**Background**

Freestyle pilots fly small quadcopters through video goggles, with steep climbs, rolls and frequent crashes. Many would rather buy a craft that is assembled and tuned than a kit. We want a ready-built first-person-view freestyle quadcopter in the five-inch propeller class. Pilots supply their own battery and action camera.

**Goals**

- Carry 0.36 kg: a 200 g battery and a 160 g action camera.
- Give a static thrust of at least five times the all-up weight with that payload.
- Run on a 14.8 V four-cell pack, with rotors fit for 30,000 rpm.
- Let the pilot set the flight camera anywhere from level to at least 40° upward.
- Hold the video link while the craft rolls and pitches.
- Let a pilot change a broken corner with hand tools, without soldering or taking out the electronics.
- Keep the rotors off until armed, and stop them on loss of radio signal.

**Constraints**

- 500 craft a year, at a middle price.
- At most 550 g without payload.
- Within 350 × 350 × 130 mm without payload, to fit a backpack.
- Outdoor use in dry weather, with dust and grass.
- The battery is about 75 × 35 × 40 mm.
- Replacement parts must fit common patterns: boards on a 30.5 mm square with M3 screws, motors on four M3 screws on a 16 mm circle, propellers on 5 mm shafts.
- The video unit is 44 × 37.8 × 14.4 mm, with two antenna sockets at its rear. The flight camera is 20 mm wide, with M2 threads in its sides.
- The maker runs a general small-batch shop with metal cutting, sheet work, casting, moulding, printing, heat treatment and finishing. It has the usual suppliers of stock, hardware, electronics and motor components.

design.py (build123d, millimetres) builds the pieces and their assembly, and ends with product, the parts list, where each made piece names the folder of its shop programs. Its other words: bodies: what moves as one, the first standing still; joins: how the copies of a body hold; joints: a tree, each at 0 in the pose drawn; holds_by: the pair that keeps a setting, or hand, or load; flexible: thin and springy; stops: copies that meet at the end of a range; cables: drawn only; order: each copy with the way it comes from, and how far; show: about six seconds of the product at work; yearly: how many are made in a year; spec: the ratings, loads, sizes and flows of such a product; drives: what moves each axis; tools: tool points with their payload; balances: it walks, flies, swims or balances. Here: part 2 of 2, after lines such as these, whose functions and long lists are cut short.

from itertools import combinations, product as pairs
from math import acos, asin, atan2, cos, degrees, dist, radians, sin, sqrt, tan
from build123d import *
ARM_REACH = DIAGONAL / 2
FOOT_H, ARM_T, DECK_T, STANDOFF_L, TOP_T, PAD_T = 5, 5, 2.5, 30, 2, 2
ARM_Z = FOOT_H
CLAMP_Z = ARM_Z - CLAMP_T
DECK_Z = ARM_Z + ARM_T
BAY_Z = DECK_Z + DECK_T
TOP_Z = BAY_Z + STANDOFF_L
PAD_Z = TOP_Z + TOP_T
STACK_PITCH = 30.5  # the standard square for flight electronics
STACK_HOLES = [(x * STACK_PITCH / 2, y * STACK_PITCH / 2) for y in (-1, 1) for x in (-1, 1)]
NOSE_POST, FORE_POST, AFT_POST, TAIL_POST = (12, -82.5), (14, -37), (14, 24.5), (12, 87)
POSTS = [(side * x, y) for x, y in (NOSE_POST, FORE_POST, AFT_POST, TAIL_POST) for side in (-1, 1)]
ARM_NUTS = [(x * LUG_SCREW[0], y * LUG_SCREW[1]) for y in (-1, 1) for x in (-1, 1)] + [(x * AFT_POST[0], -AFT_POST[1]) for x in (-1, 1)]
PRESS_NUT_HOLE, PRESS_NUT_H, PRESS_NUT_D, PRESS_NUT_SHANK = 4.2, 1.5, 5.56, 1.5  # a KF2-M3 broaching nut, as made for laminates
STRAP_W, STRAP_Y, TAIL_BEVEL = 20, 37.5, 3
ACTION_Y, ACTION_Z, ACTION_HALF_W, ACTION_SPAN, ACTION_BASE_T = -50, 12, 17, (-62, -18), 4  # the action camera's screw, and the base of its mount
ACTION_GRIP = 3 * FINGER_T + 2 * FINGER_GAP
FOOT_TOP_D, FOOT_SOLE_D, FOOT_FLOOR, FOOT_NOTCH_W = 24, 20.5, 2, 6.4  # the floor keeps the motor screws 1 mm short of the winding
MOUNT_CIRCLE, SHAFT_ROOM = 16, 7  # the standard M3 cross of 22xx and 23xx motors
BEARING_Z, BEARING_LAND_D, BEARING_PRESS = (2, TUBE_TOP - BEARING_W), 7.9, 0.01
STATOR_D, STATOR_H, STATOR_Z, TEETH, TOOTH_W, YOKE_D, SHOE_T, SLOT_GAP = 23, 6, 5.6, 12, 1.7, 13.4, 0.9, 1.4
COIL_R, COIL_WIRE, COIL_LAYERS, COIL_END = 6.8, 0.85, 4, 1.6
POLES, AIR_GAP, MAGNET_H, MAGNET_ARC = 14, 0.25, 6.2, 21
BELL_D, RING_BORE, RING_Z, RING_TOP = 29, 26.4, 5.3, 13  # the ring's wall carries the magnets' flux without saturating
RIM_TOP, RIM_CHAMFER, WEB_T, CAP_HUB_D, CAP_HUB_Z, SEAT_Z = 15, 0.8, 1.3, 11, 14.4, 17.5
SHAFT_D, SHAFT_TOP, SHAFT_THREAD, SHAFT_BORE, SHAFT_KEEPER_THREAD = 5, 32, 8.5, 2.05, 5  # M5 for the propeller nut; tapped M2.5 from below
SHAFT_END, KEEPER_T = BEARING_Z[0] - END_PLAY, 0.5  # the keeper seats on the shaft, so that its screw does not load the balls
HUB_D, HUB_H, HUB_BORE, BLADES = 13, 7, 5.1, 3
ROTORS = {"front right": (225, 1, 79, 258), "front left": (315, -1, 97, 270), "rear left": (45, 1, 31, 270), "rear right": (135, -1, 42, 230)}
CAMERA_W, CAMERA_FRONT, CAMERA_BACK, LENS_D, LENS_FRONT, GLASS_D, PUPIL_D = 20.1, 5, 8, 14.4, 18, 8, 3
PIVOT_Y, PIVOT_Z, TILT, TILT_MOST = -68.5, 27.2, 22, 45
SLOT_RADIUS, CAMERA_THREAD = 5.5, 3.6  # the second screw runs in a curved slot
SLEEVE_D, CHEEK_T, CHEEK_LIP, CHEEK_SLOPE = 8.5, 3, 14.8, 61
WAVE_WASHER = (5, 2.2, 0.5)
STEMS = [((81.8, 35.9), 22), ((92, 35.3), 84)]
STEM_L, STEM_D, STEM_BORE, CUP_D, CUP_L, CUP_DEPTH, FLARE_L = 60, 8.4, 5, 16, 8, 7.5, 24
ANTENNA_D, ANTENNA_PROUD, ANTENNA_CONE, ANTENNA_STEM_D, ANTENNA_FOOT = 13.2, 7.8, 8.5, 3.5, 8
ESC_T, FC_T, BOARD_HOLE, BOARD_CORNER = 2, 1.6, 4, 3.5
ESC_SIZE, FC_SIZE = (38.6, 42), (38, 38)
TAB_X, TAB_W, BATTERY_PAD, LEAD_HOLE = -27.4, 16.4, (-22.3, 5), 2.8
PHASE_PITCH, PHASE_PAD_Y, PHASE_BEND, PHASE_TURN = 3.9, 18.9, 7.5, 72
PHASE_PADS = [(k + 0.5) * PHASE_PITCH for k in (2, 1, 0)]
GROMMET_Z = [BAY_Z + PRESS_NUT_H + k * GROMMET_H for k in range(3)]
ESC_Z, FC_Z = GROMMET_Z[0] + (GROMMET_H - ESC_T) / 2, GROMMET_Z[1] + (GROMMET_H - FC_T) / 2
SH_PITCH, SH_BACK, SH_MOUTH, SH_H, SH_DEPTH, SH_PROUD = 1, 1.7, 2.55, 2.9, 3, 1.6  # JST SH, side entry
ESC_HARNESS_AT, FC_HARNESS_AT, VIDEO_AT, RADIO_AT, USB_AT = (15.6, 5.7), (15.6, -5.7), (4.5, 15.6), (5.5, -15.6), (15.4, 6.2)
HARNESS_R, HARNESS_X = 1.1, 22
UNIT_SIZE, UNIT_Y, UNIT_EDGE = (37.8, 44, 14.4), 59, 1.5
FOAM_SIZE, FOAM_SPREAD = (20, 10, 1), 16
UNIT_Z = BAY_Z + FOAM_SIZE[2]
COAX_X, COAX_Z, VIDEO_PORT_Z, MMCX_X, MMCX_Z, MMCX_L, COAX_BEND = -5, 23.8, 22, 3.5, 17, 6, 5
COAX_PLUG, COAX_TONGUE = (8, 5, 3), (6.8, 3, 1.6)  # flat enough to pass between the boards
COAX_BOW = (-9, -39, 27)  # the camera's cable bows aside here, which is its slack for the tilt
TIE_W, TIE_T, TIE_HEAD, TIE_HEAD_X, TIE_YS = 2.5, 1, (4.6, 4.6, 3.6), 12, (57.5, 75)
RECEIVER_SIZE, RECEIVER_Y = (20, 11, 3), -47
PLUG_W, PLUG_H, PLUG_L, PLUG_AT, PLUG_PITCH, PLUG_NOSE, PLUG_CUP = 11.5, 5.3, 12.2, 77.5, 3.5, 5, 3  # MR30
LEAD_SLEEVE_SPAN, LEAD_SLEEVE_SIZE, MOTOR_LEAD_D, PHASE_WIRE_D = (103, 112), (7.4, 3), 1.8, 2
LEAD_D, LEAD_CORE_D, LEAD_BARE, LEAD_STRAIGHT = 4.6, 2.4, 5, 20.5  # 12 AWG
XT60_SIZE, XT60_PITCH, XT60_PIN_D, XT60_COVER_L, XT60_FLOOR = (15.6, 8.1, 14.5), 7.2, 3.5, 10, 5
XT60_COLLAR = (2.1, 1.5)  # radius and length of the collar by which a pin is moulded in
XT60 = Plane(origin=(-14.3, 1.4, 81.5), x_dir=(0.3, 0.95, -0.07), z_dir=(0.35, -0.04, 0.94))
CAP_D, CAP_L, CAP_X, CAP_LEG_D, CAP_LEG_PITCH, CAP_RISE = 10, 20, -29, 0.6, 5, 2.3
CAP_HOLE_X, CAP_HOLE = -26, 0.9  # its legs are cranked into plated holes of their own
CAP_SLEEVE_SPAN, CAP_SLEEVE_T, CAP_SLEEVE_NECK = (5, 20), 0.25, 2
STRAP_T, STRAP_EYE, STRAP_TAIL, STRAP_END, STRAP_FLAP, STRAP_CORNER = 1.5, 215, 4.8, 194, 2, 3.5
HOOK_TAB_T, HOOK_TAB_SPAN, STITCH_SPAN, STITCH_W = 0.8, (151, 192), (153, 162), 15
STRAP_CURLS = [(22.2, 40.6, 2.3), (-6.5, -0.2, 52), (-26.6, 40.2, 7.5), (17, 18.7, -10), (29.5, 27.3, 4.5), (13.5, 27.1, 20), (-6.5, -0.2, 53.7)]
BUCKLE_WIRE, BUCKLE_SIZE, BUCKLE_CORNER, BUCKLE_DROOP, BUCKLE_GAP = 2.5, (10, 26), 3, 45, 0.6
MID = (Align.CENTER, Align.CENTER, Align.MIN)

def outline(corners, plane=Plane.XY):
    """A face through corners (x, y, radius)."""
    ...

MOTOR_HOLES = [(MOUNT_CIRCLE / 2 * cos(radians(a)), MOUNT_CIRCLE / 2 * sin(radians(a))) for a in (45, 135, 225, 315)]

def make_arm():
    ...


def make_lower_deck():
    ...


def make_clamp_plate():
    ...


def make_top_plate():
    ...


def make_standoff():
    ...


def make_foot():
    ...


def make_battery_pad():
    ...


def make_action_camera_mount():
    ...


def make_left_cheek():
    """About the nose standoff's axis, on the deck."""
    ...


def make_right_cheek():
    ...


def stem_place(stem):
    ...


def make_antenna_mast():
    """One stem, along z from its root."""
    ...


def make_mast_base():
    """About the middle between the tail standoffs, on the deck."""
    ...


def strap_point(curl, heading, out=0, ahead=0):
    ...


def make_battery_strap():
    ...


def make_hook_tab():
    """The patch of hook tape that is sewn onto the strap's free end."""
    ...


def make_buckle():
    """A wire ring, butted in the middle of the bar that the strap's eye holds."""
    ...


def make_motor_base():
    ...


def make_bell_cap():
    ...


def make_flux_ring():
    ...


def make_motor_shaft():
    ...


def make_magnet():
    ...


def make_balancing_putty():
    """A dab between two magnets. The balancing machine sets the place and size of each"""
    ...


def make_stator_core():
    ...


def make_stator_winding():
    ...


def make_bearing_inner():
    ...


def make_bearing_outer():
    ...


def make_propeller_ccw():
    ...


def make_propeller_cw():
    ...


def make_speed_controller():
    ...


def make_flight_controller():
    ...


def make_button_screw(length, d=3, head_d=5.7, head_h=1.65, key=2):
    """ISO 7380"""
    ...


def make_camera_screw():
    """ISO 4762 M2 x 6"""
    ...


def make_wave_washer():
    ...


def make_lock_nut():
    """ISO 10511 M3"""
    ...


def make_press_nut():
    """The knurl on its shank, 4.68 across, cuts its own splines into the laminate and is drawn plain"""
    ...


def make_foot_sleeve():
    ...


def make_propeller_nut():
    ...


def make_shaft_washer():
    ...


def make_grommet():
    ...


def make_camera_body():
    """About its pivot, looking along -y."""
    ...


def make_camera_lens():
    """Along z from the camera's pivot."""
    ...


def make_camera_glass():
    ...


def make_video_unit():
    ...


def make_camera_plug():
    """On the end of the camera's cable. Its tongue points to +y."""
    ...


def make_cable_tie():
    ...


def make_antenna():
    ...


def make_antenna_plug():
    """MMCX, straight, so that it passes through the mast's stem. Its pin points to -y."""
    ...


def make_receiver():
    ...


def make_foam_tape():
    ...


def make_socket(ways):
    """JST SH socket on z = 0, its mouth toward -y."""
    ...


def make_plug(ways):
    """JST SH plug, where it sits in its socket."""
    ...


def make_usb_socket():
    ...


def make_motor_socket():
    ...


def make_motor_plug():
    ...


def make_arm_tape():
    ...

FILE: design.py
def make_lead_sleeve():
    w, h = LEAD_SLEEVE_SIZE
    with BuildPart() as sleeve:
        with BuildSketch(Plane.YZ.offset(LEAD_SLEEVE_SPAN[0])):
            SlotOverall(w, h)
            SlotOverall(w - 1, h - 1, mode=Mode.SUBTRACT)
        extrude(amount=LEAD_SLEEVE_SPAN[1] - LEAD_SLEEVE_SPAN[0])
    return sleeve.part


def xt60_outline(z, shrunk=0):
    """The XT60's keyed section: two corners are cut off on the minus side."""
    x, y, cut = XT60_SIZE[0] / 2 - shrunk, XT60_SIZE[1] / 2 - shrunk, 2.6 - shrunk / 2
    return outline([(-x, -y, 0.3), (x - cut, -y, 0.3), (x, cut - y, 0.3), (x, y - cut, 0.3), (x - cut, y, 0.3), (-x, y, 0.3)], Plane.XY.offset(z))


def make_battery_plug():
    with BuildPart() as plug:
        extrude(xt60_outline(XT60_COVER_L), XT60_SIZE[2], dir=(0, 0, 1))
        with BuildSketch(Plane.XY.offset(XT60_COVER_L)):
            RectangleRounded(XT60_SIZE[0] + 2, XT60_SIZE[1] + 0.4, 3)
        extrude(amount=1.2)
        extrude(xt60_outline(XT60_COVER_L + XT60_FLOOR, 0.8), XT60_SIZE[2], dir=(0, 0, 1), mode=Mode.SUBTRACT)
        with Locations((0, 0, XT60_COVER_L + XT60_FLOOR)):  # the guide ribs inside the shroud
            with GridLocations(0, XT60_SIZE[1] - 2, 1, 2):
                Box(1.4, 1, XT60_SIZE[2] - XT60_FLOOR, align=MID)
        with GridLocations(XT60_PITCH, 0, 2, 1):
            Cylinder(XT60_PIN_D / 2, XT60_COVER_L + XT60_FLOOR, align=MID, mode=Mode.SUBTRACT)
            with Locations((0, 0, XT60_COVER_L + XT60_FLOOR / 2)):
                Cylinder(*XT60_COLLAR, mode=Mode.SUBTRACT)
    return plug.part


def make_battery_pin():
    top = XT60_COVER_L + XT60_SIZE[2] - 1.2
    with BuildPart() as pin:
        revolve(outline([(0, XT60_COVER_L, 0), (LEAD_CORE_D / 2 + 0.05, XT60_COVER_L, 0), (LEAD_CORE_D / 2 + 0.05, XT60_COVER_L - 4, 0),
                         (XT60_PIN_D / 2, XT60_COVER_L - 4, 0), (XT60_PIN_D / 2, top, 1), (0, top, 0)], Plane.XZ))
        with Locations((0, 0, XT60_COVER_L + XT60_FLOOR / 2)):
            Cylinder(*XT60_COLLAR)
        with Locations((0, 0, top)):
            Box(0.4, XT60_PIN_D, 10, mode=Mode.SUBTRACT)
            Box(XT60_PIN_D, 0.4, 10, mode=Mode.SUBTRACT)
    return pin.part


def make_battery_plug_cover():
    with BuildPart() as cover:
        with BuildSketch():
            RectangleRounded(XT60_SIZE[0] - 1, XT60_SIZE[1] - 0.6, 3)
        with BuildSketch(Plane.XY.offset(XT60_COVER_L)):
            RectangleRounded(XT60_SIZE[0] + 2, XT60_SIZE[1] + 0.4, 3)
        loft()
        with GridLocations(XT60_PITCH, 0, 2, 1):
            Cylinder(LEAD_D / 2 + 0.1, XT60_COVER_L, align=MID, mode=Mode.SUBTRACT)
    return cover.part


def lead_foot(side):
    return Vector(BATTERY_PAD[0], side * BATTERY_PAD[1], ESC_Z + ESC_T)


def lead_path(side, start, end):
    """A battery lead's way from its pad (side -1 is plus), from a height above the pad to a depth in the plug."""
    entry = XT60.from_local_coords((side * XT60_PITCH / 2, 0, 0)) - lead_foot(side)
    with BuildLine() as path:
        Line((0, 0, start), (0, 0, LEAD_STRAIGHT))
        Spline((0, 0, LEAD_STRAIGHT), entry, tangents=((0, 0, 1), XT60.z_dir))
        Line(entry, entry + XT60.z_dir * end)
    return path.wire()


def make_lead_core(side):
    with BuildPart() as core:
        with BuildSketch(Plane.XY.offset(-ESC_T - 0.5)):
            Circle(LEAD_CORE_D / 2)
        sweep(path=lead_path(side, -ESC_T - 0.5, XT60_COVER_L))
        Cone(1.9, LEAD_CORE_D / 2 + 0.3, LEAD_BARE - 0.1, align=MID)  # the solder joint
    return core.part


def make_lead_jacket(side):
    with BuildPart() as jacket:
        with BuildSketch(Plane.XY.offset(LEAD_BARE)):
            Circle(LEAD_D / 2)
            Circle(LEAD_CORE_D / 2 + 0.03, mode=Mode.SUBTRACT)
        sweep(path=lead_path(side, LEAD_BARE, XT60_COVER_L - 4.5))
    return jacket.part


def make_capacitor():
    """z = 0 is the board's face."""
    r, top, reach = CAP_D / 2, CAP_RISE + CAP_L, CAP_HOLE_X - CAP_X
    with BuildPart() as cap:
        revolve(outline([(0, CAP_RISE, 0), (r, CAP_RISE, 0.6), (r, CAP_RISE + 1.6, 0), (r - 0.5, CAP_RISE + 2.3, 0.5), (r, CAP_RISE + 3, 0), (r, top, 0.6),
                         (r - 1.2, top, 0), (r - 1.2, top - 0.2, 0), (0, top - 0.2, 0)], Plane.XZ))
        with Locations((0, 0, top - 0.2)):  # the scored vent
            Box(6, 0.3, 0.3, mode=Mode.SUBTRACT)
            Box(0.3, 6, 0.3, mode=Mode.SUBTRACT)
        for y in (-CAP_LEG_PITCH / 2, CAP_LEG_PITCH / 2):
            with BuildLine() as leg:
                FilletPolyline((0, y, CAP_RISE + 0.5), (0, y, CAP_RISE / 2), (reach, y, CAP_RISE / 2), (reach, y, -ESC_T - 0.8), radius=0.8)
            with BuildSketch(Plane((0, y, CAP_RISE + 0.5))):
                Circle(CAP_LEG_D / 2)
            sweep(path=leg.wire())
    return cap.part


def sleeve_outline(grown):
    """Shrunk tight round the capacitor and both leads."""
    lead = Vector(BATTERY_PAD[0] - CAP_X, BATTERY_PAD[1])
    big, small, a, b = CAP_D / 2 + grown, LEAD_D / 2 + grown, CAP_D / 2 + CAP_SLEEVE_NECK, LEAD_D / 2 + CAP_SLEEVE_NECK
    neck = (lead.normalized() * a).rotate(Axis.Z, degrees(acos((a * a + lead.length ** 2 - b * b) / (2 * a * lead.length))))
    on_cap, on_lead = neck * (big / a), lead + (neck - lead) * (small / b)
    with BuildSketch(Plane.XY.offset(CAP_SLEEVE_SPAN[0])) as bundle:
        with BuildLine():
            RadiusArc((-big, 0), on_cap, big)
            RadiusArc(on_cap, on_lead, grown - CAP_SLEEVE_NECK)
            RadiusArc(on_lead, lead + (small, 0), small)
            Line(lead + (small, 0), (lead.X + small, 0))
            mirror(about=Plane.XZ)
        make_face()
    return bundle.sketch


def make_capacitor_sleeve():
    height = CAP_SLEEVE_SPAN[1] - CAP_SLEEVE_SPAN[0]
    with BuildPart() as sleeve:
        extrude(sleeve_outline(CAP_SLEEVE_T), height, dir=(0, 0, 1))
        extrude(sleeve_outline(0), height, dir=(0, 0, 1), mode=Mode.SUBTRACT)
    return sleeve.part


# ---- Places
OVER = Rot(180, 0, 0)
ARMS = [Rot(0, 0, heading) for heading, *_ in ROTORS.values()]
MOTORS = [arm * Pos(ARM_REACH, 0, DECK_Z) for arm in ARMS]
BELLS = [Pos(motor.position) * Rot(0, 0, vent) for motor, (*_, vent) in zip(MOTORS, ROTORS.values())]
PROPS = [Pos(motor.position) * Pos(0, 0, SEAT_Z) * Rot(0, 0, blade) for motor, (_, _, blade, _) in zip(MOTORS, ROTORS.values())]
CAMERA = Pos(0, PIVOT_Y, PIVOT_Z) * Rot(-TILT, 0, 0)
CAMERA_SEATS = [CAMERA * Pos(side * (CAMERA_W / 2 + CHEEK_T), 0, z) * Rot(0, side * 90, 0) for side in (1, -1) for z in (0, -SLOT_RADIUS)]
UNDER_FC = Rot(0, 180, 0)
ESC_PORT = Pos(*ESC_HARNESS_AT, ESC_Z + ESC_T) * Rot(0, 0, 90)
FC_PORT = Pos(*FC_HARNESS_AT, FC_Z) * Rot(0, 0, 90) * UNDER_FC
VIDEO_PORT = Pos(*VIDEO_AT, FC_Z) * Rot(0, 0, 180) * UNDER_FC
RADIO_PORT = Pos(*RADIO_AT, FC_Z) * UNDER_FC
UNIT_FRONT, UNIT_REAR = UNIT_Y - UNIT_SIZE[1] / 2, UNIT_Y + UNIT_SIZE[1] / 2
UNIT_PORT = Pos(VIDEO_AT[0], UNIT_FRONT + SH_MOUTH, VIDEO_PORT_Z - SH_H / 2)

if __name__ == "__main__":
    arm, standoff, foot = make_arm(), make_standoff(), make_foot()
    foot_sleeve, putty, tie, mast = make_foot_sleeve(), make_balancing_putty(), make_cable_tie(), make_antenna_mast()
    base, core, winding = make_motor_base(), make_stator_core(), make_stator_winding()
    cap, ring, shaft, magnet = make_bell_cap(), make_flux_ring(), make_motor_shaft(), make_magnet()
    inner, outer, washer = make_bearing_inner(), make_bearing_outer(), make_shaft_washer()
    ccw, cw, prop_nut = make_propeller_ccw(), make_propeller_cw(), make_propeller_nut()
    screws = {length: make_button_screw(length) for length in (8, 10, 12, 16, 35)}
    shaft_screw, camera_screw, wave_washer = make_button_screw(4, 2.5, 4.7, 1.4, 1.5), make_camera_screw(), make_wave_washer()
    nut, press_nut, grommet = make_lock_nut(), make_press_nut(), make_grommet()
    motor_socket, motor_plug, tape, sleeve = make_motor_socket(), make_motor_plug(), make_arm_tape(), make_lead_sleeve()
    antenna, antenna_plug, foam, pin = make_antenna(), make_antenna_plug(), make_foam_tape(), make_battery_pin()
    harness_socket, harness_plug, video_plug = make_socket(8), make_plug(8), make_plug(6)
    assembly = Compound(children=[
        Pos(0, 0, DECK_Z) * make_lower_deck(),  # Lower deck-1
        Pos(0, 0, CLAMP_Z) * make_clamp_plate(),  # Clamp plate-1
        Pos(0, 0, TOP_Z) * make_top_plate(),  # Top plate-1
        *[at * (Pos(0, 0, DECK_Z) * OVER if k % 2 else Pos(0, 0, ARM_Z)) * arm for k, at in enumerate(ARMS)],  # Arm
        *[Pos(x, y, BAY_Z) * press_nut for x, y in ARM_NUTS + STACK_HOLES],  # Press nut
        *[Pos(x, y, CLAMP_Z) * OVER * screws[12] for x, y in ARM_NUTS],  # Arm screw
        *[Pos(x, y, CLAMP_Z) * OVER * screws[16] for x, y in POSTS[4:6]],  # Long arm screw
        *[Pos(x, y, BAY_Z) * standoff for x, y in POSTS],  # Standoff
        *[Pos(x, y, DECK_Z) * OVER * screws[8] for x, y in POSTS[:4] + POSTS[6:]],  # Plate screw
        *[Pos(x, y, PAD_Z) * screws[8] for x, y in POSTS[:2] + POSTS[4:]],  # Plate screw
        *[at * Pos(ARM_REACH, 0, 0) * foot for at in ARMS],  # Foot
        *[at * Pos(x, y, -ARM_T - FOOT_FLOOR) * foot_sleeve for at in MOTORS for x, y in MOTOR_HOLES],  # Foot sleeve
        *[at * Pos(x, y, -ARM_T - FOOT_FLOOR) * OVER * screws[10] for at in MOTORS for x, y in MOTOR_HOLES],  # Motor screw with thread lock
        *[at * base for at in MOTORS],  # Motor base
        *[at * core for at in MOTORS],  # Stator core
        *[at * winding for at in MOTORS],  # Stator winding
        *[at * Pos(0, 0, z) * outer for at in MOTORS for z in BEARING_Z],  # Bearing outer ring
        *[at * Pos(0, 0, z) * inner for at in MOTORS for z in BEARING_Z],  # Bearing inner ring
        *[at * shaft for at in BELLS],  # Motor shaft
        *[at * cap for at in BELLS],  # Bell cap
        *[at * ring for at in BELLS],  # Flux ring
        *[at * Rot(0, 0, 360 * k / POLES - MAGNET_ARC / 2) * magnet for at in BELLS for k in range(0, POLES, 2)],  # Rotor magnet N
        *[at * Rot(0, 0, 360 * k / POLES - MAGNET_ARC / 2) * magnet for at in BELLS for k in range(1, POLES, 2)],  # Rotor magnet S
        *[at * Rot(0, 0, turn + MAGNET_ARC / 2) * putty for at in BELLS for turn in (0, 180)],  # Balancing putty
        *[at * Pos(0, 0, SHAFT_END - KEEPER_T) * washer for at in BELLS],  # Shaft washer
        *[at * Pos(0, 0, SHAFT_END - KEEPER_T) * OVER * shaft_screw for at in BELLS],  # Shaft screw with thread lock
        *[at * ccw for at in PROPS[0::2]],  # Propeller CCW
        *[at * cw for at in PROPS[1::2]],  # Propeller CW
        *[at * Pos(0, 0, HUB_H) * prop_nut for at in PROPS],  # Propeller nut
        *[at * Pos(PLUG_AT, 0, DECK_Z + PLUG_H / 2) * motor_socket for at in ARMS],  # Motor socket
        *[at * Pos(PLUG_AT, 0, DECK_Z + PLUG_H / 2) * motor_plug for at in ARMS],  # Motor plug
        *[at * Pos(0, 0, ARM_Z) * tape for at in ARMS],  # Arm tape
        *[at * Pos(0, 0, DECK_Z + LEAD_SLEEVE_SIZE[1] / 2) * sleeve for at in ARMS],  # Lead sleeve
        *[Pos(x, y, CLAMP_Z) * OVER * screws[35] for x, y in STACK_HOLES],  # Stack screw
        *[Pos(x, y, GROMMET_Z[2]) * nut for x, y in STACK_HOLES],  # Stack nut
        *[Pos(x, y, z) * grommet for z in GROMMET_Z[:2] for x, y in STACK_HOLES],  # Grommet
        Pos(0, 0, ESC_Z) * make_speed_controller(),  # Speed controller-1
        Pos(0, 0, FC_Z) * make_flight_controller(),  # Flight controller-1
        *[at * harness_socket for at in (ESC_PORT, FC_PORT)],  # Harness socket
        *[at * harness_plug for at in (ESC_PORT, FC_PORT)],  # Harness plug
        VIDEO_PORT * make_socket(6),  # Video socket-1
        *[at * video_plug for at in (VIDEO_PORT, UNIT_PORT)],  # Video plug
        RADIO_PORT * make_socket(4),  # Receiver socket-1
        RADIO_PORT * make_plug(4),  # Receiver plug-1
        Pos(*USB_AT, FC_Z + FC_T) * Rot(0, 0, 90) * make_usb_socket(),  # USB socket-1
        Pos(lead_foot(-1)) * make_lead_core(-1),  # Plus lead-1
        Pos(lead_foot(-1)) * make_lead_jacket(-1),  # Plus lead jacket-1
        Pos(lead_foot(1)) * make_lead_core(1),  # Minus lead-1
        Pos(lead_foot(1)) * make_lead_jacket(1),  # Minus lead jacket-1
        XT60.location * make_battery_plug(),  # Battery plug-1
        *[XT60.location * Pos(side * XT60_PITCH / 2, 0, 0) * pin for side in (-1, 1)],  # Battery plug pin
        XT60.location * make_battery_plug_cover(),  # Battery plug cover-1
        Pos(CAP_X, 0, ESC_Z + ESC_T) * make_capacitor(),  # Capacitor-1
        Pos(CAP_X, 0, ESC_Z + ESC_T) * make_capacitor_sleeve(),  # Capacitor sleeve-1
        *[Pos(0, y, BAY_Z) * foam for y in (UNIT_Y - FOAM_SPREAD, UNIT_Y + FOAM_SPREAD, RECEIVER_Y)],  # Foam tape
        Pos(0, UNIT_Y, UNIT_Z) * make_video_unit(),  # Video unit-1
        *[Pos(0, y, 0) * tie for y in TIE_YS],  # Cable tie
        Pos(COAX_X, UNIT_FRONT, COAX_Z) * make_camera_plug(),  # Camera plug-1
        Pos(0, RECEIVER_Y, UNIT_Z) * make_receiver(),  # Receiver-1
        Pos(*POSTS[1], BAY_Z) * make_left_cheek(),  # Left cheek-1
        Pos(*POSTS[0], BAY_Z) * make_right_cheek(),  # Right cheek-1
        CAMERA * make_camera_body(),  # Camera-1
        CAMERA * Rot(90, 0, 0) * make_camera_lens(),  # Camera lens barrel-1
        CAMERA * Rot(90, 0, 0) * make_camera_glass(),  # Camera lens-1
        *[at * wave_washer for at in CAMERA_SEATS],  # Camera washer
        *[at * Pos(0, 0, WAVE_WASHER[2]) * camera_screw for at in CAMERA_SEATS],  # Camera screw
        Pos(0, TAIL_POST[1], BAY_Z) * make_mast_base(),  # Mast base-1
        *[stem_place(stem) * mast for stem in STEMS],  # Antenna mast
        *[stem_place(stem) * antenna for stem in STEMS],  # Antenna
        *[Pos(side * MMCX_X, UNIT_REAR, MMCX_Z) * antenna_plug for side in (-1, 1)],  # Antenna plug
        Pos(0, 0, PAD_Z) * make_action_camera_mount(),  # Action camera mount-1
        *[Pos(x, y, PAD_Z + ACTION_BASE_T) * screws[12] for x, y in POSTS[2:4]],  # Mount screw
        Pos(ACTION_GRIP / 2, ACTION_Y, PAD_Z + ACTION_Z) * Rot(0, 90, 0) * make_button_screw(25, 5, 9.5, 2.75, 3),  # Action camera screw-1
        Pos(-ACTION_GRIP / 2, ACTION_Y, PAD_Z + ACTION_Z) * Rot(0, -90, 0) * prop_nut,  # Action camera nut-1
        Pos(0, 0, PAD_Z) * make_battery_pad(),  # Battery pad-1
        Pos(0, STRAP_Y, 0) * make_battery_strap(),  # Battery strap-1
        Pos(0, STRAP_Y, 0) * make_hook_tab(),  # Hook tab-1
        Pos(STRAP_CURLS[0][0], STRAP_Y, STRAP_CURLS[0][1]) * Rot(0, BUCKLE_DROOP, 0) * Pos(STRAP_CURLS[0][2] - (STRAP_T + BUCKLE_WIRE) / 2, 0, 0) * make_buckle(),  # Buckle-1
    ])


# ---- The product
def copies(name, first, last=None):
    return [f"{name}-{k}" for k in range(first, (last or first) + 1)]


def put(names, way=None, travel=20, **more):
    step = {"put": [names] if isinstance(names, str) else names, **more}
    return {**step, "from": list(way), "travel": travel} if way else step


def cable(d, finish, *points):
    """Points are (place, direction) on the frame, or (body, place, direction)."""
    return {"d": d, "finish": finish, "through": [[(*p[:-2], "frame")[0], list(p[-2]), list(Vector(p[-1]).normalized())] for p in points]}


def moved(at, point, way):
    start = (at * Pos(point)).position
    return start, (at * Pos(Vector(point) + Vector(way))).position - start


def propeller_name(n):
    return f"Propeller {'CCW' if n % 2 else 'CW'}-{(n + 1) // 2}"


def magnets(n, poles="NS"):
    return [name for pole in poles for name in copies(f"Rotor magnet {pole}", POLES // 2 * (n - 1) + 1, POLES // 2 * n)]


def dabs(n):
    return copies("Balancing putty", 2 * n - 1, 2 * n)


def rotor_body(n):
    """The shaft is a push fit in the bearings' inner rings, which their balls hold; the balls are not drawn."""
    names = ("Motor shaft", "Bell cap", "Flux ring", "Shaft washer", "Shaft screw with thread lock", "Propeller nut")
    return [f"{name}-{n}" for name in names] + magnets(n) + dabs(n) + copies("Bearing inner ring", 2 * n - 1, 2 * n) + [propeller_name(n)]


def corner_joins(n):
    return [[f"Stator core-{n}", f"Motor base-{n}", "glue"], [f"Motor shaft-{n}", f"Bell cap-{n}", "press"],
            [f"Flux ring-{n}", f"Bell cap-{n}", "glue"],  # with the magnets' heat-resistant epoxy, on bare faces
            *[[name, f"Flux ring-{n}", "glue"] for name in magnets(n) + dabs(n)],
            *[[name, f"Foot-{n}", "press"] for name in copies("Foot sleeve", 4 * n - 3, 4 * n)],
            *[[name, f"Motor base-{n}", "press"] for name in copies("Bearing outer ring", 2 * n - 1, 2 * n)],
            [f"Motor plug-{n}", f"Motor socket-{n}", "press"],
            *[[f"Arm tape-{n}", f"{name}-{n}", "glue"] for name in ("Arm", "Motor socket", "Motor plug")]]


def motor_steps(n):
    """The finished bell is spun on a balancing machine and trimmed with putty to G6.3, which leaves 0.03 g mm."""
    bell = [put(f"Bell cap-{n}"), put(f"Motor shaft-{n}", DOWN, 25), put(f"Flux ring-{n}", DOWN, 10),
            put(magnets(n, "N"), DOWN, 12), put(magnets(n, "S"), DOWN, 12), put(dabs(n), DOWN, 5)]
    motor = [put(f"Motor base-{n}"),
             put([f"Bearing outer ring-{2 * n - 1}", f"Bearing inner ring-{2 * n - 1}"], DOWN, 10),
             put([f"Bearing outer ring-{2 * n}", f"Bearing inner ring-{2 * n}"], UP, 10),
             put([f"Stator core-{n}", f"Stator winding-{n}"], UP, 12),
             {"group": f"bell {n}", "steps": bell}, put(f"@bell {n}", UP),
             put(f"Shaft washer-{n}", DOWN, 5), put(f"Shaft screw with thread lock-{n}", DOWN, 10)]
    foot = [put(f"Foot-{n}"), put(copies("Foot sleeve", 4 * n - 3, 4 * n), UP, 5)]
    return [{"group": f"foot {n}", "steps": foot}, put(f"@foot {n}", DOWN, 10), {"group": f"motor {n}", "steps": motor}, put(f"@motor {n}", UP, 10),
            put(copies("Motor screw with thread lock", 4 * n - 3, 4 * n), DOWN, 15)]


def outward(n):
    return moved(ARMS[n - 1], (0, 0, 0), (1, 0, 0))[1]


def plug_steps(n):
    return [{"group": f"motor connector {n}", "steps": [put(f"Motor socket-{n}"), put(f"Motor plug-{n}", outward(n), 8)]}, put(f"@motor connector {n}", UP, 10)]


def stem_steps(n):
    """The antenna goes into its stem first, and its plug is led down through the base's empty socket before the stem snaps in."""
    way = moved(stem_place(STEMS[n - 1]), (0, 0, 0), UP)[1]
    return [{"group": f"stem {n}", "steps": [put(f"Antenna mast-{n}"), put(f"Antenna-{n}", way, STEM_L)]}, put(f"@stem {n}", way, 12)]


def motor_wires(at):
    """Three phase wires from the speed controller to an arm's socket, and three leads from its plug to the winding."""
    sx, sy = (1 if v > 0 else -1 for v in list(moved(at, (1, 0, 0), UP)[0])[:2])
    wires, level = [], DECK_Z + PLUG_H / 2
    for k, x in enumerate(PHASE_PADS):
        lane = (k - 1) * sx * sy
        pad_z, turn_y = ESC_Z + ESC_T + PHASE_WIRE_D / 2, ESC_SIZE[1] / 2 + (2 if sy > 0 else 0) + k
        bend = [((sx * (x + PHASE_BEND * (1 - cos(a))), sy * (turn_y + PHASE_BEND * sin(a)), pad_z - a * a), (sx * sin(a), sy * cos(a), -2 * a / PHASE_BEND))
                for a in (0, radians(PHASE_TURN / 2), radians(PHASE_TURN))]
        wires.append(cable(PHASE_WIRE_D, "black rubber", ((sx * x, sy * PHASE_PAD_Y, pad_z), (0, sy, 0)), *bend,
                           moved(at, (PLUG_AT - PLUG_L - 3, lane * PLUG_PITCH, level), (1, 0, 0)),
                           moved(at, (PLUG_AT - PLUG_L + PLUG_CUP, lane * PLUG_PITCH, level), (1, 0, 0))))
        wires.append(cable(MOTOR_LEAD_D, "black rubber", moved(at, (PLUG_AT + PLUG_L - PLUG_CUP, lane * PLUG_PITCH, level), (1, 0, 0)),
                           moved(at, (PLUG_AT + PLUG_L + 1, lane * PLUG_PITCH, level), (1, 0, 0)),
                           *[moved(at, (x, lane * 2, DECK_Z + LEAD_SLEEVE_SIZE[1] / 2), (1, 0, 0)) for x in LEAD_SLEEVE_SPAN],
                           moved(at, (ARM_REACH - COIL_R - 0.6, lane * 2, DECK_Z + STATOR_Z - COIL_END - 0.7), (1, 0, 0.7))))
    return wires


def plug_wire(port, ways, k, inward=False):
    """Where wire k leaves a JST SH plug."""
    return moved(port, ((k - (ways - 1) / 2) * SH_PITCH, -SH_MOUTH - SH_PROUD, SH_H / 2), (0, 1 if inward else -1, 0))


def harness_twist(k):
    """Where wire k passes the middle of the harness's twist; the shortest wire lies outermost."""
    lay = Plane(origin=(HARNESS_X, 0, (ESC_Z + ESC_T + FC_Z) / 2), x_dir=(1, 0, 0), z_dir=(0, -1, 0.9 - 0.08 * k)).location
    return moved(lay * Rot(0, 0, 45 * ((k + 1) // 2) * (-1) ** k), (HARNESS_R, 0, 0), UP)


def stitch(start, end):
    """A row of stitches on the hook tab, between two places (heading, side)."""
    places = [((start[0] * (2 - k) + end[0] * k) / 2, (start[1] * (2 - k) + end[1] * k) / 2) for k in range(3)]
    points = [Vector(x, STRAP_Y + side * STITCH_W / 2, z) for heading, side in places for x, z in [strap_point(STRAP_CURLS[-1], heading, STRAP_T / 2 + HOOK_TAB_T + 0.1)]]
    return cable(0.4, "black fabric", *[(point, points[min(k + 1, 2)] - points[max(k - 1, 0)]) for k, point in enumerate(points)])


UP, DOWN = (0, 0, 1), (0, 0, -1)
CORNERS = range(1, 5)
CARBON = {"material": "phenolic laminate", "finish": "#232326 plastic"}
SOFT = {"material": "TPU", "finish": "#1b1b1d plastic"}  # 95 Shore A, which folds aside in a crash
SMOKE = {"material": "PC", "finish": "#4a4e56 clear plastic"}
BLACK_STEEL = {"finish": "blackened steel"}
STATOR = "wound stator of a brushless outrunner motor 2306, 12 slots, 2450 KV, 16.8 V 40 A"
FPV_CAMERA = "digital FPV camera 20 mm, 3.3 V 1 W, with coaxial cable"
XT60_PLUG = "XT60H male battery plug, 60 A"
WHITE_NYLON = {"material": "nylon with tinned brass contacts", "finish": "#eeeae0 plastic"}
GREY_NYLON = {"material": "nylon with gold-plated brass contacts", "finish": "#55585e plastic"}
HARNESS_COLOURS = ("red", "black", "white", "yellow", "blue", "white", "orange", "yellow")

product = {
    "name": "5-inch FPV freestyle quadcopter drone",
    "yearly": 500,
    "pieces": {
        "Arm": {"folder": "arm", **CARBON},
        "Lower deck": {"folder": "lower_deck", **CARBON},
        "Clamp plate": {"folder": "clamp_plate", **CARBON},
        "Top plate": {"folder": "top_plate", **CARBON},
        "Standoff": {"folder": "standoff", "material": "aluminium 6061-T6", "finish": "black anodised"},
        "Foot": {"folder": "foot", **SOFT},
        "Left cheek": {"folder": "left_cheek", **SOFT},
        "Right cheek": {"folder": "right_cheek", **SOFT},
        "Antenna mast": {"folder": "antenna_mast", **SOFT},
        "Mast base": {"folder": "mast_base", "material": "PA12", "finish": SOFT["finish"]},
        "Action camera mount": {"folder": "action_camera_mount", "material": "PA12", "finish": SOFT["finish"]},
        "Battery pad": {"folder": "battery_pad", "material": "rubber EPDM", "finish": "#2b2e33 rubber"},
        "Battery strap": {"folder": "battery_strap", "material": "fabric", "finish": "#222327 fabric"},  # hook-and-loop webbing
        "Hook tab": {"folder": "hook_tab", "material": "fabric", "finish": "#2c2e34 fabric"},  # hook tape
        "Buckle": {"folder": "buckle", "material": "stainless steel 304", "finish": "stainless steel"},
        "Propeller CCW": {"folder": "propeller_ccw", **SMOKE},
        "Propeller CW": {"folder": "propeller_cw", **SMOKE},
        "Motor base": {"folder": "motor_base", "material": "aluminium 7075-T6", "finish": "#3c4048 anodised"},

        "Bell cap": {"folder": "bell_cap", "material": "aluminium 7075-T6", "finish": "#4a4f59 anodised"},
        "Flux ring": {"folder": "flux_ring", "material": "mild steel S235", "finish": "#383a41 paint"},
        "Motor shaft": {"folder": "motor_shaft", "material": "stainless steel 420", "finish": "stainless steel",
                        "threads": [{"male": True, "d": SHAFT_D, "pitch": 0.8, "from": [0, 0, SHAFT_TOP], "to": [0, 0, SHAFT_TOP - SHAFT_THREAD]}]},
        "Speed controller": {"folder": "speed_controller", "material": "FR4", "finish": "black"},
        "Flight controller": {"folder": "flight_controller", "material": "FR4", "finish": "black"},
        "Stator core": {"bought": STATOR, "material": "silicon steel", "finish": "#3d4a3f paint", "grams": 8.5},
        "Stator winding": {"bought": STATOR, "material": "copper", "finish": "silver", "grams": 5.5},
        **{f"Rotor magnet {pole[0].upper()}": {"bought": f"arc magnet N52SH for a 2306 motor rotor, {RING_BORE} x 23.5 x 6.2, {pole} pole inside", "material": "neodymium",
                                               "finish": "nickel", "grams": 0.3} for pole in ("north", "south")},
        "Balancing putty": {"bought": "two-part epoxy balancing compound", "material": "epoxy", "finish": "#2f6fc0 plastic", "grams": 0.006},
        "Bearing outer ring": {"bought": "BEARING 684"},
        "Bearing inner ring": {"bought": "BEARING 684"},
        "Shaft washer": {"bought": "brass shim washer 2.7 x 5.6 x 0.5", "material": "brass", "finish": "brass", "grams": 0.08},
        "Shaft screw with thread lock": {"bought": "ISO7380 M2.5x4"},
        "Propeller nut": {"bought": "flanged nylon-insert lock nut M5, low, 8 across flats", "material": "aluminium", "finish": "black anodised", "grams": 0.8,
                          "threads": [{"male": False, "d": SHAFT_D, "pitch": 0.8, "from": [0, 0, 0], "to": [0, 0, 6.2]}]},
        "Action camera nut": {"bought": "flanged nylon-insert lock nut M5, low, 8 across flats", "material": "aluminium", "finish": "black anodised", "grams": 0.8,
                              "threads": [{"male": False, "d": 5, "pitch": 0.8, "from": [0, 0, 0], "to": [0, 0, 6.2]}]},
        "Action camera screw": {"bought": "ISO7380 M5x25", **BLACK_STEEL},
        "Press nut": {"bought": "knurled broaching nut KF2-M3 for laminates, 4.68 knurl in a 4.2 hole", "material": "steel", **BLACK_STEEL, "grams": 0.27,
                      "threads": [{"male": False, "d": 3, "pitch": 0.5, "from": [0, 0, -PRESS_NUT_SHANK], "to": [0, 0, PRESS_NUT_H]}]},
        "Foot sleeve": {"bought": "aluminium round spacer M3 x 2, plain, outside 4.5", "material": "aluminium", "finish": "black anodised", "grams": 0.04},
        "Arm screw": {"bought": "ISO7380 M3x12", **BLACK_STEEL},
        "Long arm screw": {"bought": "ISO7380 M3x16", **BLACK_STEEL},
        "Plate screw": {"bought": "ISO7380 M3x8", **BLACK_STEEL},
        "Mount screw": {"bought": "ISO7380 M3x12", **BLACK_STEEL},
        "Motor screw with thread lock": {"bought": "ISO7380 M3x10", **BLACK_STEEL},
        "Stack screw": {"bought": "ISO7380 M3x35", **BLACK_STEEL},
        "Stack nut": {"bought": "ISO10511 M3", **BLACK_STEEL},
        "Camera screw": {"bought": "ISO4762 M2x6", **BLACK_STEEL},
        "Camera washer": {"bought": "DIN137 M2", **BLACK_STEEL},
        "Grommet": {"bought": "silicone damping grommet M3 for a 4 mm hole", "material": "silicone", "finish": "#e8c020 rubber", "grams": 0.25},
        "Motor socket": {"bought": "MR30 three-pin socket, 15 A lasting, 30 A briefly", **GREY_NYLON, "grams": 1.1},
        "Motor plug": {"bought": "MR30 three-pin plug, 15 A lasting, 30 A briefly", **GREY_NYLON, "grams": 1},
        "Arm tape": {"bought": "PVC insulating tape 20 mm", "material": "PVC", "finish": "#26282d plastic", "grams": 0.3, "flexible": True},
        "Lead sleeve": {"bought": "heat-shrink sleeve 6 mm", "material": "polyolefin", "finish": "#2c2c30 rubber", "grams": 0.1, "flexible": True},
        "Harness socket": {"bought": "JST SH 8-way socket SM08B-SRSS-TB, 1 A", **WHITE_NYLON, "grams": 0.2},
        "Harness plug": {"bought": "JST SH 8-way plug, 1 A", **WHITE_NYLON, "grams": 0.1},
        "Video socket": {"bought": "JST SH 6-way socket SM06B-SRSS-TB, 1 A", **WHITE_NYLON, "grams": 0.15},
        "Video plug": {"bought": "JST SH 6-way plug, 1 A", **WHITE_NYLON, "grams": 0.08},
        "Receiver socket": {"bought": "JST SH 4-way socket SM04B-SRSS-TB, 1 A", **WHITE_NYLON, "grams": 0.1},
        "Receiver plug": {"bought": "JST SH 4-way plug, 1 A", **WHITE_NYLON, "grams": 0.05},
        "USB socket": {"bought": "USB-C receptacle, 16 pins", "material": "tinned steel", "finish": "nickel", "grams": 0.8},
        "Plus lead": {"bought": "silicone wire 12 AWG red", "material": "copper", "finish": "tin", "grams": 2.3},
        "Plus lead jacket": {"bought": "silicone wire 12 AWG red", "material": "silicone", "finish": "#d42a35 rubber", "grams": 0.8},
        "Minus lead": {"bought": "silicone wire 12 AWG black", "material": "copper", "finish": "tin", "grams": 2.3},
        "Minus lead jacket": {"bought": "silicone wire 12 AWG black", "material": "silicone", "finish": "black rubber", "grams": 0.8},
        "Battery plug": {"bought": XT60_PLUG, "material": "nylon", "finish": "#e9ac2c plastic", "grams": 1.2},
        "Battery plug pin": {"bought": XT60_PLUG, "material": "brass", "finish": "gold", "grams": 1.1},
        "Battery plug cover": {"bought": XT60_PLUG, "material": "nylon", "finish": "#55585e plastic", "grams": 0.6},
        "Capacitor": {"bought": "low-ESR electrolytic capacitor 1000 uF 35 V, 10 x 20", "material": "aluminium with tinned copper leads", "finish": "#28344a plastic", "grams": 2.6},
        "Capacitor sleeve": {"bought": "clear heat-shrink sleeve 16 mm", "material": "polyolefin", "finish": "clear", "grams": 0.2, "flexible": True},
        "Foam tape": {"bought": "double-sided foam mounting pad 20 x 10 x 1", "material": "foam", "finish": "#444444 foam", "grams": 0.1},
        "Cable tie": {"bought": "cable tie 2.5 x 160, nylon, 80 N", "material": "PA6", "finish": "black plastic", "grams": 0.4, "flexible": True},
        "Camera plug": {"bought": "flat 20-way plug of a micro-coaxial camera cable", "material": "nylon with gold-plated brass contacts", "finish": "black plastic", "grams": 0.2},
        "Video unit": {"bought": "digital FPV air unit 5.8 GHz, 7.4 to 17.6 V 8 W", "material": "aluminium", "finish": "#33353a anodised", "grams": 37.6},
        "Receiver": {"bought": "radio control receiver 2.4 GHz, 5 V 0.5 W, ceramic aerial", "material": "FR4 in heat-shrink", "finish": "black plastic", "grams": 1},
        "Camera": {"bought": FPV_CAMERA, "material": "magnesium", "finish": "#5c6163 paint", "grams": 5.6,
                   "threads": [{"male": False, "d": 2, "pitch": 0.4, "from": [side * CAMERA_W / 2, 0, z], "to": [side * (CAMERA_W / 2 - CAMERA_THREAD), 0, z]}
                               for side in (1, -1) for z in (0, -SLOT_RADIUS)]},
        "Camera lens barrel": {"bought": FPV_CAMERA, "material": "aluminium", "finish": "#17171a plastic", "grams": 2.3},
        "Camera lens": {"bought": FPV_CAMERA, "material": "glass", "finish": "#20222c clear glass", "grams": 0.3},
        "Antenna": {"bought": "5.8 GHz circular antenna on a coaxial stem", "material": "ABS", "finish": "#2e3038 plastic", "grams": 3.2},
        "Antenna plug": {"bought": "MMCX straight plug", "material": "brass", "finish": "gold", "grams": 0.5},
    },
    "bodies": {
        "frame": ["Lower deck-1"],
        **{f"{name} rotor": rotor_body(n) for n, name in zip(CORNERS, ROTORS)},
        "camera": ["Camera-1", "Camera lens barrel-1", "Camera lens-1", *copies("Camera screw", 1, 4), *copies("Camera washer", 1, 4)],
    },
    "joins": [
        *[join for n in CORNERS for join in corner_joins(n)],
        *[[name, "Lower deck-1", "press"] for name in copies("Press nut", 1, 10)],
        ["Right cheek-1", "Standoff-1", "press"], ["Left cheek-1", "Standoff-2", "press"],
        *[join for n in (1, 2) for join in ([f"Antenna mast-{n}", "Mast base-1", "snap"], [f"Antenna-{n}", f"Antenna mast-{n}", "snap"])],
        *[[name, "Video unit-1", "press"] for name in copies("Antenna plug", 1, 2) + ["Video plug-2", "Camera plug-1"]],  # an MMCX plug snaps in
        *[[name, "Lower deck-1", "glue"] for name in copies("Foam tape", 1, 3)],
        ["Video unit-1", "Foam tape-1", "glue"], ["Video unit-1", "Foam tape-2", "glue"], ["Receiver-1", "Foam tape-3", "glue"],
        *[[tie, name, "tie"] for tie in copies("Cable tie", 1, 2) for name in ("Video unit-1", "Lower deck-1")],
        *[[name, "Speed controller-1", "solder"] for name in ("Harness socket-1", "Plus lead-1", "Minus lead-1", "Capacitor-1")],
        *[[name, "Flight controller-1", "solder"] for name in ("Harness socket-2", "Video socket-1", "Receiver socket-1", "USB socket-1")],
        ["Harness plug-1", "Harness socket-1", "press"], ["Harness plug-2", "Harness socket-2", "press"],
        ["Video plug-1", "Video socket-1", "press"], ["Receiver plug-1", "Receiver socket-1", "press"],  # plugs hold by friction, and pull out by hand
        ["Plus lead-1", "Battery plug pin-1", "solder"], ["Minus lead-1", "Battery plug pin-2", "solder"],
        ["Capacitor sleeve-1", "Capacitor-1", "press"],  # shrunk on with heat
        ["Battery pad-1", "Top plate-1", "glue"], ["Hook tab-1", "Battery strap-1", "sew"],
        ["Battery strap-1", "Battery pad-1", "tie"],  # looped round the top plate and its pad, and closed by hook and loop
        ["Battery strap-1", "Buckle-1", "tie"],  # the strap's eye is sewn shut round the buckle
    ],
    "joints": [
        *[{"name": name, "type": "hinge", "on": "frame", "moves": f"{name} rotor", "at": list(at.position), "axis": [0, 0, 1]} for name, at in zip(ROTORS, MOTORS)],
        {"name": "camera tilt", "type": "hinge", "on": "frame", "moves": "camera", "at": [0, PIVOT_Y, PIVOT_Z], "axis": [-1, 0, 0],
         "range": [-TILT, TILT_MOST - TILT], "holds_by": ["Camera-1", "Left cheek-1"]},  # four screws clamp the cheeks to the camera, and are slackened to set it
    ],
    "stops": [{"joint": "camera tilt", "at": end, "between": ["Camera screw-2", "Left cheek-1"]} for end in (-TILT, TILT_MOST - TILT)],
    # 2450 rpm/V is 3.9 mN m an ampere: 18 A lasting, 40 A at peak. Standing still a rotor makes 26,000 rpm and 12 N on 37 A; in fast flight 30,000 rpm
    "drives": [{"joint": name, "by": [f"Stator core-{n}", f"Flux ring-{n}"], "rated": 0.07, "peak": 0.155, "speed": 180000} for n, name in zip(CORNERS, ROTORS)],
    "tools": [{"on": "Top plate-1", "at": [0, 0, PAD_Z], "payload_kg": 0.36}],  # the flight battery and an action camera
    "balances": True,
    # Rails:
    #   VBAT   14.8 V (16.8 full), 20 A in the mean, 60 A in a climb, 150 A for a second: four-cell pack, XT60, 12 AWG leads, capacitor, four bridges, shunt.
    #          As on all such craft there is no fuse: the flight controller reads volts and amperes, warns the pilot,
    #          and must ease the common throttle back to 40 A before the plugs overheat (firmware still to be written)
    #   10 V   0.2 A, step-down from VBAT on the speed controller: gate drivers; from it 3.3 V, 0.05 A: its four processors
    #   9 V    1 A, step-down from VBAT on the flight controller: video unit, which feeds the camera through the coaxial cable
    #   5 V    0.3 A, step-down from VBAT (or USB): receiver; from it 3.3 V, 0.2 A: processor, gyro, barometer and log
    # Loads:
    #   each motor: its own three-phase bridge, 40 A at peak, held off by pull-downs until its processor runs; back-EMF gives its angle.
    #               The switches have 1.8 milliohm hot: at 18 A on all four motors the board loses 8 W, and runs 45 K over the air that passes the open body.
    #               Three 0.75 mm2 wires, an MR30 pair and three motor leads carry 0.8 of its current each (rms)
    #   flight controller: 0.8 A in all, by the eight-way harness (VBAT, ground, four DShot lines, current, ground)
    #   video unit: six-way cable (9 V, ground, serial out and in, ground, S.Bus); two coaxial cables to the antennas
    #   receiver: four-way cable (5 V, ground, serial out and in). Its arming switch, or loss of signal, stops all four bridges
    "cables": [
        *[wire for at in ARMS for wire in motor_wires(at)],
        *[cable(0.8, f"{colour} plastic", plug_wire(ESC_PORT, 8, k), harness_twist(k), plug_wire(FC_PORT, 8, k, True)) for k, colour in enumerate(HARNESS_COLOURS)],
        *[cable(0.8, f"{colour} plastic", plug_wire(VIDEO_PORT, 6, k), plug_wire(UNIT_PORT, 6, k, True))
          for k, colour in enumerate(("red", "black", "white", "grey", "brown", "yellow"))],
        *[cable(0.8, f"{colour} plastic", plug_wire(RADIO_PORT, 4, k), ((RADIO_AT[0] - 0.5 + 1.5 - k, -32, 24), (0, -1, -0.7)),
                ((RADIO_AT[0] + 1.5 - k, RECEIVER_Y + 2, UNIT_Z + RECEIVER_SIZE[2] + 0.4), (0, -1, -0.2))) for k, colour in enumerate(("red", "black", "green", "yellow"))],
        cable(2.5, "black rubber", ("camera", *moved(CAMERA, (0, CAMERA_BACK, 3), (0, 1, 0))), (COAX_BOW, (0, 1, 0)),
              ((COAX_X, -ESC_SIZE[1] / 2, COAX_Z), (0, 1, 0)), ((COAX_X, UNIT_FRONT - COAX_PLUG[1], COAX_Z), (0, 1, 0))),
        *[cable(1.4, "black rubber", moved(stem_place(stem), (0, 0, ANTENNA_FOOT), DOWN), moved(stem_place(stem), (0, 0, depth), DOWN), between,
                *[((side * MMCX_X, UNIT_REAR + MMCX_L + COAX_BEND * sin(a), MMCX_Z + COAX_BEND * (1 - cos(a))), (0, -cos(a), -sin(a))) for a in map(radians, (90, 45, 0))])
          for stem, side, depth, between in ((STEMS[0], -1, 0, ((-2, 85.6, 29.4), (-0.25, 1, -0.75))), (STEMS[1], 1, 0, ((1.5, 87.6, 30), (0.25, 0.1, -1))))],
        *[stitch(*ends) for ends in combinations(pairs(STITCH_SPAN, (-1, 1)), 2)],  # a box and its cross
    ],
    "order": [  # every screw that has no lock nut or spring washer goes in with medium thread lock
        put("Lower deck-1"), put(copies("Press nut", 1, 10), UP, 5),
        put("Clamp plate-1", DOWN, 10), put(copies("Stack screw", 1, 4), DOWN, 40),
        *[put(f"Arm-{n}", outward(n), 30) for n in CORNERS],  # each slides between the plates until its slot is home on a stack screw, which is still slack
        put(copies("Arm screw", 1, 6), DOWN, 15),
        put(copies("Standoff", 1, 8), UP, 10),
        put(copies("Plate screw", 1, 6) + copies("Long arm screw", 1, 2), DOWN),
        *[step for n in CORNERS for step in motor_steps(n)],
        put(copies("Lead sleeve", 1, 4), in_place="threaded"),
        {"group": "battery lead", "steps": [put(["Battery plug-1", "Battery plug pin-1", "Battery plug pin-2", "Battery plug cover-1"]),
                                            put(["Plus lead-1", "Plus lead jacket-1"], -XT60.z_dir, 12), put(["Minus lead-1", "Minus lead jacket-1"], -XT60.z_dir, 12)]},
        {"group": "speed controller", "steps": [put("Speed controller-1"), put("Harness socket-1", UP, 5),  # all is soldered on the bench, open on both sides
                                                put("@battery lead", UP, 10), put("Capacitor-1", UP, 5), put("Capacitor sleeve-1", in_place="threaded"),
                                                put(copies("Grommet", 1, 4), UP, 10)]},
        put("@speed controller", UP, 35),
        *[step for n in CORNERS for step in plug_steps(n)],
        put(copies("Arm tape", 1, 4), in_place="wound"),
        {"group": "flight controller", "steps": [put("Flight controller-1"), put("USB socket-1", UP, 5),
                                                 put(["Harness socket-2", "Video socket-1", "Receiver socket-1"], DOWN, 5), put(copies("Grommet", 5, 8), UP, 10)]},
        put("@flight controller", path=[[0, 0, 16], [45, 0, 0]]),
        put(copies("Stack nut", 1, 4), UP, 10),
        put(copies("Harness plug", 1, 2), (1, 0, 0), 6),
        put(copies("Foam tape", 1, 3), UP, 10),
        put("Receiver-1", UP, 35),
        put("Receiver plug-1", (0, -1, 0), 6),
        {"group": "mast", "steps": [put("Mast base-1"), *stem_steps(1), *stem_steps(2)]},
        {"group": "video unit", "steps": [put("Video unit-1"), put("Video plug-2", (0, -1, 0), 6), put(copies("Antenna plug", 1, 2), (0, 1, 0), 12)]},
        put(["@video unit", "@mast"], UP, 35),  # plugged together on the bench, and lowered as one
        put("Video plug-1", (0, 1, 0), 6),  # the other end of the unit's short cable
        put(copies("Cable tie", 1, 2), in_place="tied"),
        {"group": "camera", "steps": [put(["Camera-1", "Camera lens barrel-1", "Camera lens-1"]), put("Left cheek-1", (1, 0, 0), 10), put("Right cheek-1", (-1, 0, 0), 10),
                                      *[put(copies(name, first, first + 1), (side, 0, 0), 10) for name in ("Camera washer", "Camera screw") for first, side in ((1, 1), (3, -1))]]},
        put("@camera", UP, 35),
        put("Camera plug-1", (0, -1, 0), 70),  # threaded aft between the boards, so that a camera is changed with the stack in place
        put("Top plate-1", path=[[0, 0, 1], [0, -15, 0], [40, 0, 0]]),
        put(copies("Plate screw", 7, 12), UP, 10),
        put("Action camera mount-1", UP, 10), put(copies("Mount screw", 1, 2), UP, 15),
        put("Action camera screw-1", (1, 0, 0), 30), put("Action camera nut-1", (-1, 0, 0), 20),
        put("Battery pad-1", UP, 5),
        put("Battery strap-1", in_place="wound"),
        put("Buckle-1", along="Battery strap-1"), put("Hook tab-1", UP, 10),  # both are sewn on before the strap is looped
        put([propeller_name(n) for n in CORNERS], UP),
        put(copies("Propeller nut", 1, 4), UP, 10),
    ],
    "show": [
        {"move": {"camera tilt": -TILT}, "seconds": 0.7},
        {"move": {"camera tilt": TILT_MOST - TILT}, "seconds": 1},
        {"move": {"camera tilt": 0}, "seconds": 0.5},
        {"move": {name: hand * 360 for name, (_, hand, *_) in ROTORS.items()}, "seconds": 1.2, "steady": True},
        {"move": {name: hand * 2520 for name, (_, hand, *_) in ROTORS.items()}, "seconds": 3, "steady": True},
    ],
    "spec": {
        "grams": 453,
        "volts": 14.8,
        "use": "outdoor",
        "rpm": 30000,
        "mates": [["Speed controller-1", f"holes {STACK_PITCH}"], ["Flight controller-1", f"holes {STACK_PITCH}"], ["Motor base-1", f"PCD {MOUNT_CIRCLE}"]],
    },
}
